**Background**

Classical guitarists use a capo to raise the pitch: a clamp that holds all six strings down just behind a fret. Many own one guitar and move the capo several times in an evening. They want to set its pressure once and get the same pressure each time. We need an adjustable capo for the flat, wide classical fingerboard, to sell in music shops for about 10 euros.

**Goals**

- Stop six nylon strings cleanly, which takes at least 50 N on the neck.
- Go on, stay shut and come off with one hand. The fingers should never need more than 40 N, even when any lubricant has gone.
- Adjust to the neck without tools, and keep that setting when off the guitar.
- Survive an overload of 100 N on the neck without staying bent.

**Constraints**

- Fingerboards are flat and 52 to 58 mm wide. Necks are 21 to 25 mm deep without frets and strings, with oval or full D-shaped backs. Strings are 0.7 to 1.1 mm thick.
- Whatever presses on strings or neck must be soft.
- No more than 12 mm wide along the neck, so that the hand can play close to it.
- No more than 75 g, so that the guitar's balance hardly changes.
- Used indoors and handled with sweaty fingers.
- 50,000 a year, at a factory cost of 3 euros or less.
- The maker is a small-metalware shop. It has no casting, forging or moulding plant, and assembles by hand at the bench.

The designer's answer:

**The same pressure every time**

The capo needs at least 50 N on the neck, so I rate it at 60 N. Frets and strings add about 2 mm to the neck and the rubber gives about 1 mm back, so necks 21 to 25 deep need a closed gap of roughly 22 to 26 mm. The mouth must also open several millimetres more to pass over the neck.

A spring clamp is the simplest layout. With the neck's middle 42 mm from the hinge, 50 N is 2100 N·mm. A 40 N finger then needs a 53 mm handle behind the hinge just to start the jaw moving, and the pressure changes with every neck depth. A plain screw clamp presses as hard as the player likes, but opening it 8 mm at 0.8 mm pitch takes ten turns each time and loses the setting.

I choose a hinged jaw lifted by a hinged lever that passes dead centre. A screw in the lever pushes on the jaw's underside. The lever gives the quick stroke, and the screw's length sets the gap. One turn changes the gap by about 1 mm.

**Passing dead centre by the right amount**

The hinges are 37 mm apart on the frame's side arm. The screw's axis is 13 mm from the lever's pin, and at the middle setting the centre of its round nose is 18 mm above the lever's centre line. Its radius about the pin is therefore √(13² + 18²) = 22.2 mm. Shut, the lever stands 6.7° past dead centre with a gap of 26 mm.

Something must stop it there. If the lever stopped on the jaw, the lock angle would change with every screw setting. Instead a land 0.9 mm high in the lever's slot lies flat on the frame's inner face, so the lever stops at the same angle to the frame at every gap up to 30 mm. The lock is then 5 to 7° past centre for gaps from 21.6 to 30 mm. The price is accuracy. The land works on an arm of only 1.4 to 2.3 mm, so 0.05 mm of error moves the stop by 1.2 to 2.1°. The lever's pivot holes are therefore held within a position of 0.06 mm from the land in the lever and from the inner face in the frame.

The slot's floor slopes away from the land and meets the frame's end when the lever has swung 49° open. The jaw has then dropped 10.6° from its locked place, which is about 8 mm at the neck.

I estimate the clamp's stiffness at 55 N/mm. From dead centre to the stop the jaw drops 0.36°, which is 0.26 mm at the neck, so a 60 N setting peaks at about 74 N. The tip then bears 27 mm from the jaw's hinge with 74 × 42 / 27 = 115 N. I rate it at 120 N; with the screw wound right in, the tip bears at 24 mm and the force reaches about 130 N. The rating doesn't cover that, so it must rise, and jaw and pins be worked out at the higher load.

**The frame, and who carries the forks**

The frame is one steel bar bent once. Blanking a C from plate would need a die and leave scrap between the arms; bar wastes almost nothing, and the cost target decides it.

At 100 N the moment at the bend is 100 × 47 = 4700 N·mm. A section 5.5 deep and 4.5 wide has a modulus of 22.7 mm³, which gives 207 MPa. The tight bend adds about a quarter on its inside, so about 260 MPa against the 355 of S355. A 4.5 mm square bar on the same bend would reach about 370 and begin to yield. The bar is annealed and bent to an inside radius of 7.25 mm, 1.3 times its depth.

The side arm runs straight for 8.75 mm from the jaw's hinge to the bend. With 6.5 mm the lock would hold only up to a gap of 28 mm, and a full D-shaped back 25 mm deep needs 29 to 30 mm.

Either the frame or the moving arms must be forked. A forked frame would be 9 mm wide and weigh 52 g instead of 26. The lever couldn't shrink in return, because it holds an M5 thread, and a narrow jaw saves only about 4 g. That makes more than 80 g, over the limit of 75. So jaw and lever carry the forks: 9 mm wide, with 4.65 mm slots round the 4.5 mm frame.

Riveted hinge heads would overhang a jaw only 3 mm thick. I buy headless hardened dowels, 2 m6, ordered 9 mm long, and press them into 1.98 mm reamed seats in the frame. The lugs turn on them in 2.1 mm holes.

**Jaw, lever and screw**

Both arms are C45 flat bar, drilled in a jig and slit with a side cutter. The jaw is bent 31° towards the strings, so that its hollow faces the neck at every setting. The lever is 5 mm thick, one diameter of thread, and reaches 61 mm from its pin. Without grease I estimate 28 N to release it; a 40 mm lever would need 43 N. At the middle setting it also reaches 23 mm past the jaw's end, where a finger can get hold of it.

The screw is M5. Wound right in, it takes about 68 N sideways when locked, 19 mm from the lever's face: 1290 N·mm, or about 205 MPa at the thread's root. Friction adds to that, up to an estimated 340 MPa when dry, so I use class 8.8 with a yield of 640. A wing head would be about 20 mm across and break the 12 mm limit, so the head is a flat knurled disc of 9.5 mm. It is cold headed and its thread rolled, which at 50,000 a year is cheaper than turning.

A turned brass tip, bonded to the screw's end, slides on the jaw and keeps the screw captive. A stainless spring between head and lever keeps the thread loaded, so that the setting stays. It works between 15 and 4.5 mm long, against 16 free and 4 solid.

The frame, jaw, lever, screw and tip are nickel plated against sweat. Plating closes threads, so lever and tip are tapped to 6E and the screw is rolled on a 4.37 mm blank.

**Soft faces**

The string face is an extruded thermoplastic rubber sleeve with two lips, stretched over the string arm. It is cut straight and takes its curve as it is pushed round the bend, so it needs no mould. The jaw's pad is 3 mm chloroprene sheet, die cut and glued.

**Order of assembly**

Plate the frame, jaw, lever, screw and tip. Put the spring on the screw, run the screw through the lever, and bond on the tip. Glue the pad to the jaw. Wet the sleeve with alcohol and push it onto the bare frame inside a tube. Pin the jaw, then the lever, with the press's anvil under the frame so that the lugs take no load. Grease the track, thread and pivots, and try the lock on a test neck.

**Check against the brief**

- Fingerboard to 58 mm: met, 62.5 mm straight.
- Neck depth 21 to 25 mm: not yet shown for oval backs. Gaps from 21.6 mm against the 22 needed leave only 0.4 mm, which rests on my guess of the rubber's give, so the grip on a neck 21 mm deep must be tried; if it is weak, the tip must be longer. Missed for full D-shaped backs. The lock holds on one 25 mm deep, with nothing to spare at 30 mm; drawing the capo about 4 mm outward helps. But on any full D the far strings are pressed less. Before release the jaw needs a curve that is proved to sound all six strings cleanly there, and the model doesn't have it yet.
- 50 N on the neck: rated at 60 N; to be tested.
- Stays shut: met as drawn, 6.7° past centre. With all tolerances together I estimate 4.5 to 9.7° at the middle setting, and at least 2.7° at the ends of the range.
- 40 N finger force: estimated at 6 to 11 N greased and 28 N dry; to be tested, as is one-handed use.
- Adjusts without tools: met, by the knurled head. Keeping the setting: to be tested.
- 100 N overload: met by calculation for the frame, about 260 MPa against a yield of 355. The thin walls named below are still to be worked out.
- Soft faces: met, rubber sleeve on the strings and 3 mm chloroprene on the neck.
- 12 mm width: met, 9.5 mm.
- 75 g: met, 67 g.
- Sweat: plated or stainless metal; to be tested.
- 50,000 a year: the processes suit it; output to be tested.
- No casting, forging or moulding plant: the bar parts need none. The headed screw and extruded sleeve must be bought in, from suppliers still to be found.
- 3 euros: not costed. Bent bar, headed screws, extruded rubber and bought pins serve it, but parts, plating and bench time must be priced before release.

Some weak spots stay open. The frame begins to yield at about 136 N, so settings above about 54 N, which peak above 68 N, have less than a factor of two, and forcing the lever shut with the screw two turns too far in bends it. It needs a deeper or stronger bar. Squeezing the shut lever's end above about 50 N beds the land in, which deepens the lock; the land must be larger or the frame harder there. The brass nose wears a small flat, whose effect on the setting needs a wear test. Walls are thin beside the tip's thread (0.5 mm) and the jaw's pin (0.45 mm), and their stress at 100 N on the neck is still to be worked out.

design.py (build123d, millimetres) builds the pieces and their assembly, and ends with product, the parts list, where each made piece names the folder of its shop programs. Its other words: bodies: what moves as one, the first standing still; joins: how the copies of a body hold; joints: a tree, each at 0 in the pose drawn; holds_by: the pair that keeps a setting, or hand, or load; stops: copies that meet at the end of a range; followers: pushed along until they touch; springs: their two ends; order: each copy with the way it comes from, and how far; show: about six seconds of the product at work; stands: false if it is held, hung or bolted down; set: formed after fitting; yearly: how many are made in a year; spec: the ratings, loads, sizes and flows of such a product; tolerances: datums, sizes and fits that matter, by piece.

FILE: design.py
"""Closing the lever slides the screw's tip along the jaw and lifts it against the neck. The tip passes dead centre,
and a land in the lever's slot meets the frame 5 to 7 degrees later, so the neck's own reaction keeps the lever
shut. That holds for gaps of 21.6 to 30 between pad and sleeve: necks 21 to 25 deep, with frets and strings. At wider
gaps the lever meets the jaw's end first, and the lock fades out at 32. Swung open, the lever widens the gap by 8."""
from math import acos, atan2, cos, degrees, radians, sin, tan

from build123d import *


# Frame: one bright bar, annealed for its bend. Its origin is the jaw's pivot, and its string arm runs along x.
FRAME_DEPTH, FRAME_WIDTH, FRAME_EDGE = 5.5, 4.5, 0.5
FRAME_ANGLE, FRAME_RADIUS = 64, 10  # between the arms; centre line of the bend
BEND_TO_PIVOT, PIVOT_SPACING, FRAME_TAIL = 8.75, 37, 3.5
STRING_ARM = 65  # ends inside the sleeve
END_BREAK = 0.4  # tumbled ends of all three bars

# Forks of jaw and lever. They turn on dowel pins (ISO 8734, 2 m6, ordered to length) that are pressed into the frame.
FORK_WIDTH, FORK_NOSE, FORK_EDGE = 9, 2.3, 0.7
SLOT_WIDTH = FRAME_WIDTH + 0.15
PIN_D, PIN_LEAD, PIN_TAPER, LUG_HOLE = 2, 0.35, 15, 2.1
PIN_SEAT = 1.98  # reamed

# Jaw and pad, from the jaw's pivot
JAW_THICK, JAW_SLOT = 3, 11
JAW_STRAIGHT, JAW_RADIUS, JAW_BEND, JAW_TAIL = 33, 20, 31, 7.5
PAD_THICK, PAD_START, PAD_TAIL = 3, 20, 6.6
PAD_WIDTH = 8

# Lever, from its pivot
LEVER_THICK, LEVER_REACH, LEVER_SLOT, SCREW_AT = 5, 61, 6.3, 13
LEVER_LOCKED, LAND = 21.5, 0.9  # at this angle to the string arm, the land in the slot lies flat on the frame
FLOOR_RADIUS = 11  # the slot's floor, from the land outward; the frame's end meets it when the lever is open
PIVOT_ZONE = 0.06  # position of the lever's pivot holes, from the land and from the frame's inner face

# Thumbscrew and tip: ISO metric thread M5 x 0.8
THREAD, PITCH, TAP_DRILL, DRILL_POINT = 5, 0.8, 4.2, 118
TAP_CLASS = "6E"  # lever and tip are tapped oversize, and are of class 6H once plated
SHANK, SHANK_CHAMFER = 25, 0.5  # ends inside the tip
NECK_LENGTH, NECK_FILLET = 1.5 * PITCH, 0.2  # run-out of the rolled thread
NECK_D = 4.37  # the blank: pitch diameter of class 6e, which is of class 6g once plated
HEAD_D, HEAD_HEIGHT, HEAD_CHAMFER, HEAD_BREAK = 9.5, 3.2, 0.5, 0.3
KNURL_TEETH, KNURL_DEPTH = 40, 0.25
TIP_D, TIP_CONE, NOSE_RADIUS, TIP_CHAMFER = 6, 37, 1.5, 0.1
TIP_LENGTH = 10
TIP_GRIP, TIP_THREAD, TIP_DRILLED = 5, 6.2, 7.4  # the tip is screwed on and bonded

# Spring: loads the thread, so that the screw stays set
SPRING_D, SPRING_WIRE, SPRING_COILS, SPRING_FITTED = 6.5, 0.5, 5, 8
SPRING_FREE = 16

# Sleeve: an extruded profile that takes its curve as it is pushed round the frame's bend.
# Its straight length spans a flat classical fingerboard, 52 to 58 wide.
SLEEVE_WIDTH, SLEEVE_EDGE = 7.5, 0.3
SLEEVE_BACK, SLEEVE_FACE = 4, 5.2  # back and string face, from the bar's centre
GROOVE_WIDTH, GROOVE_DEPTH, GROOVE_RADIUS, LIP_RADIUS = 3, 1.5, 1, 0.5
SLEEVE_START, SLEEVE_STRAIGHT, SLEEVE_RADIUS, SLEEVE_BEND = 9, 62.5, 35, 19.5
SLEEVE_GRIP = 0.3  # the bore is this much under the bar, whose rounded end leads it on

LEVER_POSE = -5  # to the string arm
LEVER_OPEN, LEVER_SHUT = -22.9, LEVER_LOCKED - LEVER_POSE
JAW_OPEN, JAW_SHUT = -18.5, 32
SCREW_OUT = SHANK - TIP_GRIP - LEVER_THICK - SPRING_FITTED
SCREW_IN = 3.5  # the true stop is the spring going solid, 0.5 further in
CLAMP_FORCE, FINGER_FORCE = 60, 40  # newtons: on the guitar's neck when locked; most on the lever's end
GUITAR_NECK_AT = 42  # its middle, from the jaw's pivot

SIDE_ARM = Vector(cos(radians(FRAME_ANGLE)), -sin(radians(FRAME_ANGLE)))
LEVER_PIVOT = SIDE_ARM * PIVOT_SPACING
LUG_MIDDLE = (SLOT_WIDTH + FORK_WIDTH) / 4
STRING_ARM_Y = -SIDE_ARM.Y * BEND_TO_PIVOT + FRAME_RADIUS * (1 + SIDE_ARM.X)
SLEEVE_END = Plane((SLEEVE_START + SLEEVE_STRAIGHT, STRING_ARM_Y, 0), x_dir=(0, 1, 0), z_dir=(1, 0, 0))
BORE = (FRAME_DEPTH - SLEEVE_GRIP, FRAME_WIDTH - SLEEVE_GRIP, FRAME_EDGE)
TIP_APEX = TIP_LENGTH + NOSE_RADIUS * (1 / sin(radians(TIP_CONE)) - 1)
TIP_SHOULDER = TIP_APEX - TIP_D / 2 / tan(radians(TIP_CONE))
TIP_FLOOR = TIP_DRILLED + TAP_DRILL / 2 / tan(radians(DRILL_POINT / 2))


def frame_line():
    """The frame's centre line, from the lever's end to the end of the string arm."""
    with BuildLine() as path:
        side = Line(SIDE_ARM * (PIVOT_SPACING + FRAME_TAIL), SIDE_ARM * -BEND_TO_PIVOT)
        bend = JernArc(side @ 1, side % 1, FRAME_RADIUS, FRAME_ANGLE - 180)
        PolarLine(bend @ 1, STRING_ARM, 0)
    return path.wire()


def jaw_line(start, offset, tail):
    """A line along the jaw, offset from its middle towards the guitar's neck."""
    with BuildLine() as path:
        straight = Line((start, offset), (JAW_STRAIGHT, offset))
        bend = JernArc(straight @ 1, straight % 1, JAW_RADIUS - offset, JAW_BEND)
        PolarLine(bend @ 1, tail, JAW_BEND)
    return path.wire()


def bar(path, depth, width, edge):
    """Bar with rounded edges, along a path in the XY plane."""
    with BuildPart() as stock:
        with BuildSketch(Plane(path @ 0, x_dir=(0, 0, 1), z_dir=path % 0)):
            RectangleRounded(width, depth, edge)
        sweep(path=path)
    return stock.part


def end_edges(stock):
    """The edges round a bar's two cut ends."""
    return stock.faces().filter_by(GeomType.PLANE).sort_by(SortBy.AREA)[:2].edges()


def forked_bar(path, thick, slot_end):
    """Flat bar with a slot for the frame and a hole through both lugs."""
    with BuildPart() as fork:
        add(bar(path, thick, FORK_WIDTH, FORK_EDGE))
        fillet(end_edges(fork), END_BREAK)
        with BuildSketch():
            with BuildLine():
                add(slot_end)
                Polyline(slot_end @ 1, (-FORK_NOSE, thick / 2), (-FORK_NOSE, -thick / 2), slot_end @ 0)
            make_face()
        extrude(amount=SLOT_WIDTH / 2, both=True, mode=Mode.SUBTRACT)
        Hole(LUG_HOLE / 2)
    return fork.part


def lever_slot_end():
    """The end of the lever's slot, from the outer face to the inner: first the floor, then the land."""
    tilt = radians(90 - FRAME_ANGLE - LEVER_LOCKED)
    foot, top = [(FRAME_DEPTH / 2 / cos(tilt) - y * tan(tilt), y) for y in (LEVER_THICK / 2 - LAND, LEVER_THICK / 2)]
    with BuildLine() as end:
        RadiusArc((LEVER_SLOT, -LEVER_THICK / 2), foot, -FLOOR_RADIUS)
        Line(foot, top)
    return end.wire()


def sleeve_outline():
    """The sleeve's section about the bar's centre: two lips bear on the strings, towards -x."""
    with BuildSketch() as outline:
        with Locations((-SLEEVE_FACE, 0)):
            Rectangle(SLEEVE_FACE + SLEEVE_BACK, SLEEVE_WIDTH, align=(Align.MIN, Align.CENTER))
            RectangleRounded(2 * GROOVE_DEPTH, GROOVE_WIDTH, GROOVE_RADIUS, mode=Mode.SUBTRACT)
        fillet(vertices().group_by(Axis.X)[0], LIP_RADIUS)
        fillet(vertices().group_by(Axis.X)[-1], SLEEVE_EDGE)
    return outline.sketch


def make_frame():
    with BuildPart() as frame:
        add(bar(frame_line(), FRAME_DEPTH, FRAME_WIDTH, FRAME_EDGE))
        fillet(end_edges(frame), END_BREAK)
        with Locations((0, 0), LEVER_PIVOT):
            Hole(PIN_SEAT / 2)
    return frame.part


def make_sleeve():
    with BuildLine() as path:
        straight = Line(SLEEVE_END.origin, (SLEEVE_START, STRING_ARM_Y))
        JernArc(straight @ 1, straight % 1, SLEEVE_RADIUS, SLEEVE_BEND)
    bore = bar(frame_line(), *BORE)
    # The frame's bend presses the wall under the bar out into the groove
    web = (bar(frame_line(), 2 * (SLEEVE_FACE - GROOVE_DEPTH), SLEEVE_WIDTH, SLEEVE_EDGE)
           & bar(path.wire(), 2 * SLEEVE_FACE, FRAME_WIDTH, SLEEVE_EDGE))
    with BuildPart() as sleeve:
        with BuildSketch(SLEEVE_END):
            add(sleeve_outline())
        sweep(path=path.wire())
        add(web)
        add(bore, mode=Mode.SUBTRACT)
        with BuildSketch(SLEEVE_END):  # open at the free end
            RectangleRounded(*BORE)
        extrude(amount=-SLEEVE_STRAIGHT, mode=Mode.SUBTRACT)
    return sleeve.part


def make_jaw():
    slot_end = Line((JAW_SLOT, -JAW_THICK / 2), (JAW_SLOT, JAW_THICK / 2))
    return forked_bar(jaw_line(-FORK_NOSE, 0, JAW_TAIL), JAW_THICK, slot_end)


def make_pad():
    path = jaw_line(PAD_START, (JAW_THICK + PAD_THICK) / 2, PAD_TAIL)
    with BuildPart() as pad:
        with BuildSketch(Plane(path @ 0, x_dir=(0, 0, 1), z_dir=path % 0)):
            Rectangle(PAD_WIDTH, PAD_THICK)
        sweep(path=path)
    return pad.part


def make_lever():
    path = Line((-FORK_NOSE, 0), (LEVER_REACH, 0))
    with BuildPart() as lever:
        add(forked_bar(path, LEVER_THICK, lever_slot_end()))
        with Locations(Plane.XZ * Pos(SCREW_AT, 0)):
            Hole(THREAD / 2)
    return lever.part


def make_pivot_pin():
    with BuildPart() as pin:
        with BuildSketch():
            Circle(PIN_D / 2)
        extrude(amount=FORK_WIDTH / 2 - PIN_LEAD)
        extrude(faces().sort_by(Axis.Z)[-1], PIN_LEAD, taper=PIN_TAPER)
        mirror(about=Plane.XY)
    return pin.part


def make_thumbscrew():
    """The head lies below z = 0, the thread above."""
    with BuildPart() as screw:
        with BuildSketch(Plane.XZ):
            Polygon((0, -HEAD_HEIGHT), (HEAD_D / 2, -HEAD_HEIGHT), (HEAD_D / 2, 0), (NECK_D / 2, 0),
                    (NECK_D / 2, NECK_LENGTH), (THREAD / 2, NECK_LENGTH), (THREAD / 2, SHANK), (0, SHANK), align=None)
            chamfer(vertices().sort_by_distance((HEAD_D / 2, -HEAD_HEIGHT))[0], HEAD_CHAMFER)
            chamfer(vertices().sort_by_distance((HEAD_D / 2, 0))[0], HEAD_BREAK)
            chamfer(vertices().sort_by_distance((THREAD / 2, SHANK))[0], SHANK_CHAMFER)
            fillet(vertices().sort_by_distance((NECK_D / 2, 0))[0], NECK_FILLET)
        revolve(axis=Axis.Z)
        with BuildSketch():  # straight knurl
            with PolarLocations(HEAD_D / 2, KNURL_TEETH):
                RegularPolygon(KNURL_DEPTH, 4)
        extrude(amount=-HEAD_HEIGHT, mode=Mode.SUBTRACT)
    return screw.part


def make_tip():
    with BuildPart() as tip:
        with BuildSketch(Plane.XZ):
            Polygon((-TIP_D / 2, 0), (TIP_D / 2, 0), (TIP_D / 2, TIP_SHOULDER), (0, TIP_APEX),
                    (-TIP_D / 2, TIP_SHOULDER), align=None)
            fillet(vertices().sort_by(Axis.Y)[-1], NOSE_RADIUS)
            chamfer(vertices().group_by(Axis.Y)[0], TIP_CHAMFER)
            split(bisect_by=Plane.YZ)
            Polygon((0, 0), (THREAD / 2, 0), (THREAD / 2, TIP_THREAD), (TAP_DRILL / 2, TIP_THREAD),
                    (TAP_DRILL / 2, TIP_DRILLED), (0, TIP_FLOOR), align=None, mode=Mode.SUBTRACT)
        revolve(axis=Axis.Z)
    return tip.part


def make_spring():
    with BuildPart() as spring:
        with BuildSketch():
            Circle(SPRING_D / 2)
            Circle(SPRING_D / 2 - SPRING_WIRE, mode=Mode.SUBTRACT)
        extrude(amount=SPRING_FITTED)
    return spring.part


FRAME_PLACE = Pos(0, 0, HEAD_D / 2)
LEVER_PLACE = FRAME_PLACE * Pos(LEVER_PIVOT) * Rot(0, 0, LEVER_POSE)
SCREW_PLACE = LEVER_PLACE * Pos(SCREW_AT, -LEVER_THICK / 2 - SPRING_FITTED) * Rot(-90, 0, 0)
SCREW_AXIS = Plane(SCREW_PLACE).z_dir
TIP_PLACE = SCREW_PLACE * Pos(0, 0, SHANK - TIP_GRIP)
NOSE = TIP_PLACE.position + SCREW_AXIS * (TIP_LENGTH - NOSE_RADIUS) - FRAME_PLACE.position
CURVE = Vector(JAW_STRAIGHT, JAW_RADIUS)  # centre of the jaw's bend
CURVE_TO_NOSE = JAW_RADIUS + JAW_THICK / 2 + NOSE_RADIUS
JAW_POSE = degrees(atan2(NOSE.Y, NOSE.X) - atan2(CURVE.Y, CURVE.X)
                   + acos((NOSE.length ** 2 + CURVE.length ** 2 - CURVE_TO_NOSE ** 2) / (2 * NOSE.length * CURVE.length)))
JAW_PLACE = FRAME_PLACE * Rot(0, 0, JAW_POSE)

if __name__ == "__main__":
    pin = make_pivot_pin()
    assembly = Compound(children=[
        FRAME_PLACE * make_frame(),  # Frame-1
        FRAME_PLACE * make_sleeve(),  # Sleeve-1
        JAW_PLACE * make_jaw(),  # Jaw-1
        JAW_PLACE * make_pad(),  # Pad-1
        JAW_PLACE * pin,  # Pivot pin-1
        LEVER_PLACE * make_lever(),  # Lever-1
        LEVER_PLACE * pin,  # Pivot pin-2
        SCREW_PLACE * make_thumbscrew(),  # Thumbscrew-1
        SCREW_PLACE * make_spring(),  # Spring-1
        TIP_PLACE * make_tip(),  # Tip-1
    ])

product = {
    "name": "Lever-locking screw capo",
    "yearly": 50000,
    "pieces": {
        "Frame": {"folder": "frame", "material": "structural steel S355", "finish": "nickel"},
        # The sleeve is cut straight and only bent elastically by the frame
        "Sleeve": {"folder": "sleeve", "material": "TPE", "finish": "black rubber", "set": True},
        "Jaw": {"folder": "jaw", "material": "steel C45", "finish": "nickel"},  # harder than the brass nose, which beds in
        "Pad": {"folder": "pad", "material": "rubber CR", "finish": "black rubber"},
        "Lever": {"folder": "lever", "material": "steel C45", "finish": "nickel",
                  "threads": [{"male": False, "d": THREAD, "pitch": PITCH,
                               "from": [SCREW_AT, -LEVER_THICK / 2, 0], "to": [SCREW_AT, LEVER_THICK / 2, 0]}]},
        "Pivot pin": {"bought": f"hardened dowel pin {PIN_D} m6 x {FORK_WIDTH}, stainless C1", "material": "stainless steel 420",
                      "finish": "stainless steel"},
        "Thumbscrew": {"folder": "thumbscrew", "material": "bolt steel 23MnB4", "finish": "nickel",  # class 8.8
                       "threads": [{"male": True, "d": THREAD, "pitch": PITCH, "from": [0, 0, NECK_LENGTH], "to": [0, 0, SHANK]}]},
        "Tip": {"folder": "tip", "material": "brass C360", "finish": "nickel",
                "threads": [{"male": False, "d": THREAD, "pitch": PITCH, "from": [0, 0, 0], "to": [0, 0, TIP_THREAD]}]},
        "Spring": {"folder": "spring", "material": "stainless steel 304", "finish": "stainless steel"},
    },
    "bodies": {"frame": ["Frame-1", "Sleeve-1", "Pivot pin-1", "Pivot pin-2"], "jaw": ["Jaw-1", "Pad-1"],
               "lever": ["Lever-1", "Spring-1"], "screw": ["Thumbscrew-1", "Tip-1"]},
    # The sleeve is a stretch fit; the tip is screwed on with thread-locking adhesive.
    "joins": [["Sleeve-1", "Frame-1", "press"], ["Pad-1", "Jaw-1", "glue"], ["Pivot pin-1", "Frame-1", "press"],
              ["Pivot pin-2", "Frame-1", "press"], ["Tip-1", "Thumbscrew-1", "glue"]],
    "joints": [
        # Off the guitar the lever swings freely; on it, the neck's reaction holds it past dead centre
        {"name": "lever", "type": "hinge", "on": "frame", "moves": "lever", "at": LEVER_PLACE.position, "axis": [0, 0, 1],
         "range": [LEVER_OPEN, LEVER_SHUT], "holds_by": "hand"},
        {"name": "jaw", "type": "hinge", "on": "frame", "moves": "jaw", "at": JAW_PLACE.position, "axis": [0, 0, 1],
         "range": [JAW_OPEN, JAW_SHUT]},
        {"name": "screw", "type": "screw", "on": "lever", "moves": "screw", "at": SCREW_PLACE.position, "axis": SCREW_AXIS,
         "pitch": PITCH, "range": [-360 * SCREW_OUT / PITCH, 360 * SCREW_IN / PITCH], "holds_by": ["Spring-1", "Thumbscrew-1"]},
    ],
    "stops": [{"joint": "lever", "at": LEVER_SHUT, "between": ["Lever-1", "Frame-1"]},
              {"joint": "lever", "at": LEVER_OPEN, "between": ["Lever-1", "Frame-1"]},
              {"joint": "jaw", "at": JAW_OPEN, "between": ["Jaw-1", "Frame-1"]},
              {"joint": "jaw", "at": JAW_SHUT, "between": ["Pad-1", "Sleeve-1"]},
              {"joint": "screw", "at": -360 * SCREW_OUT / PITCH, "between": ["Tip-1", "Lever-1"]}],
    # The jaw has no spring: upright its weight keeps it on the tip, then the neck; lying flat it is free
    "followers": [{"joint": "jaw", "between": ["Jaw-1", "Tip-1"], "toward": -1}],
    "springs": [{"copy": "Spring-1", "from": ["screw", SCREW_PLACE.position],
                 "to": ["lever", SCREW_PLACE.position + SCREW_AXIS * SPRING_FITTED]}],
    "order": [
        {"put": ["Frame-1"]},
        # Wetted with alcohol and pushed by a tube that carries its whole length, up to a stop in the jig
        {"put": ["Sleeve-1"], "from": [1, 0, 0], "travel": 75},
        {"group": "jaw", "steps": [{"put": ["Jaw-1"]}, {"put": ["Pad-1"], "from": Plane(JAW_PLACE).y_dir, "travel": 15}]},
        {"put": ["@jaw"], "from": Plane(JAW_PLACE).x_dir, "travel": 15},
        # The press's anvil bears under the frame on both sides of the fork, so the lugs take no load
        {"put": ["Pivot pin-1"], "from": [0, 0, 1], "travel": 12},
        {"group": "lever", "steps": [
            {"put": ["Thumbscrew-1"]},
            {"put": ["Spring-1"], "from": SCREW_AXIS, "travel": 25},
            {"put": ["Lever-1"], "from": SCREW_AXIS, "travel": 20},  # screwed on
            {"put": ["Tip-1"], "from": SCREW_AXIS, "travel": 8}]},  # screwed on
        {"put": ["@lever"], "from": SIDE_ARM, "travel": 30},
        {"put": ["Pivot pin-2"], "from": [0, 0, 1], "travel": 12},
        # Last, the tip's track on the jaw, the thread and both pivots get a film of PTFE grease
    ],
    "show": [{"move": {"lever": LEVER_OPEN}, "seconds": 1.2}, {"move": {"screw": -1080}, "seconds": 0.9},
             {"move": {"screw": 0}, "seconds": 0.9}, {"move": {"lever": LEVER_SHUT}, "seconds": 2},
             {"move": {"lever": 0}, "seconds": 1}],
    # The land and the frame's inner face set how far the lever passes dead centre, so its pivot holes are gauged from them
    "tolerances": {
        "Lever": {"datums": [[SCREW_AT, 0, -FORK_WIDTH / 2], lever_slot_end().order_edges()[-1].center(),
                             [LEVER_REACH / 2, -LEVER_THICK / 2, 0]],
                  "features": [{"at": [0, 0, z], "position": PIVOT_ZONE} for z in (-LUG_MIDDLE, LUG_MIDDLE)]},
        "Frame": {"datums": [LEVER_PIVOT / 2 - (0, 0, FRAME_WIDTH / 2), LEVER_PIVOT + SIDE_ARM.rotate(Axis.Z, 90) * FRAME_DEPTH / 2,
                             LEVER_PIVOT + SIDE_ARM * FRAME_TAIL],
                  "features": [{"at": LEVER_PIVOT, "position": PIVOT_ZONE}]}},
    "stands": False,  # it is held in the hand, or hangs on the guitar
    "spec": {"grams": 67,
             # The clamp force builds up only over the jaw's last 3 degrees
             "work": [{"drive": "lever", "by": "finger", "out": "jaw", "travel": 11, "newtons": CLAMP_FORCE * GUITAR_NECK_AT}],
             "loads": [{"on": "Sleeve-1", "newtons": CLAMP_FORCE, "way": [0, 1, 0],
                        "at": [GUITAR_NECK_AT, STRING_ARM_Y - SLEEVE_FACE, HEAD_D / 2]},
                       {"on": "Pad-1", "newtons": CLAMP_FORCE, "way": [0, -1, 0]},
                       # At dead centre the tip bears twice the clamp force, in line with the lever's pivot
                       {"on": "Tip-1", "newtons": 2 * CLAMP_FORCE, "way": (LEVER_PIVOT - NOSE).normalized(),
                        "at": FRAME_PLACE.position + NOSE},
                       {"joint": "lever", "newtons": FINGER_FORCE}]},
}
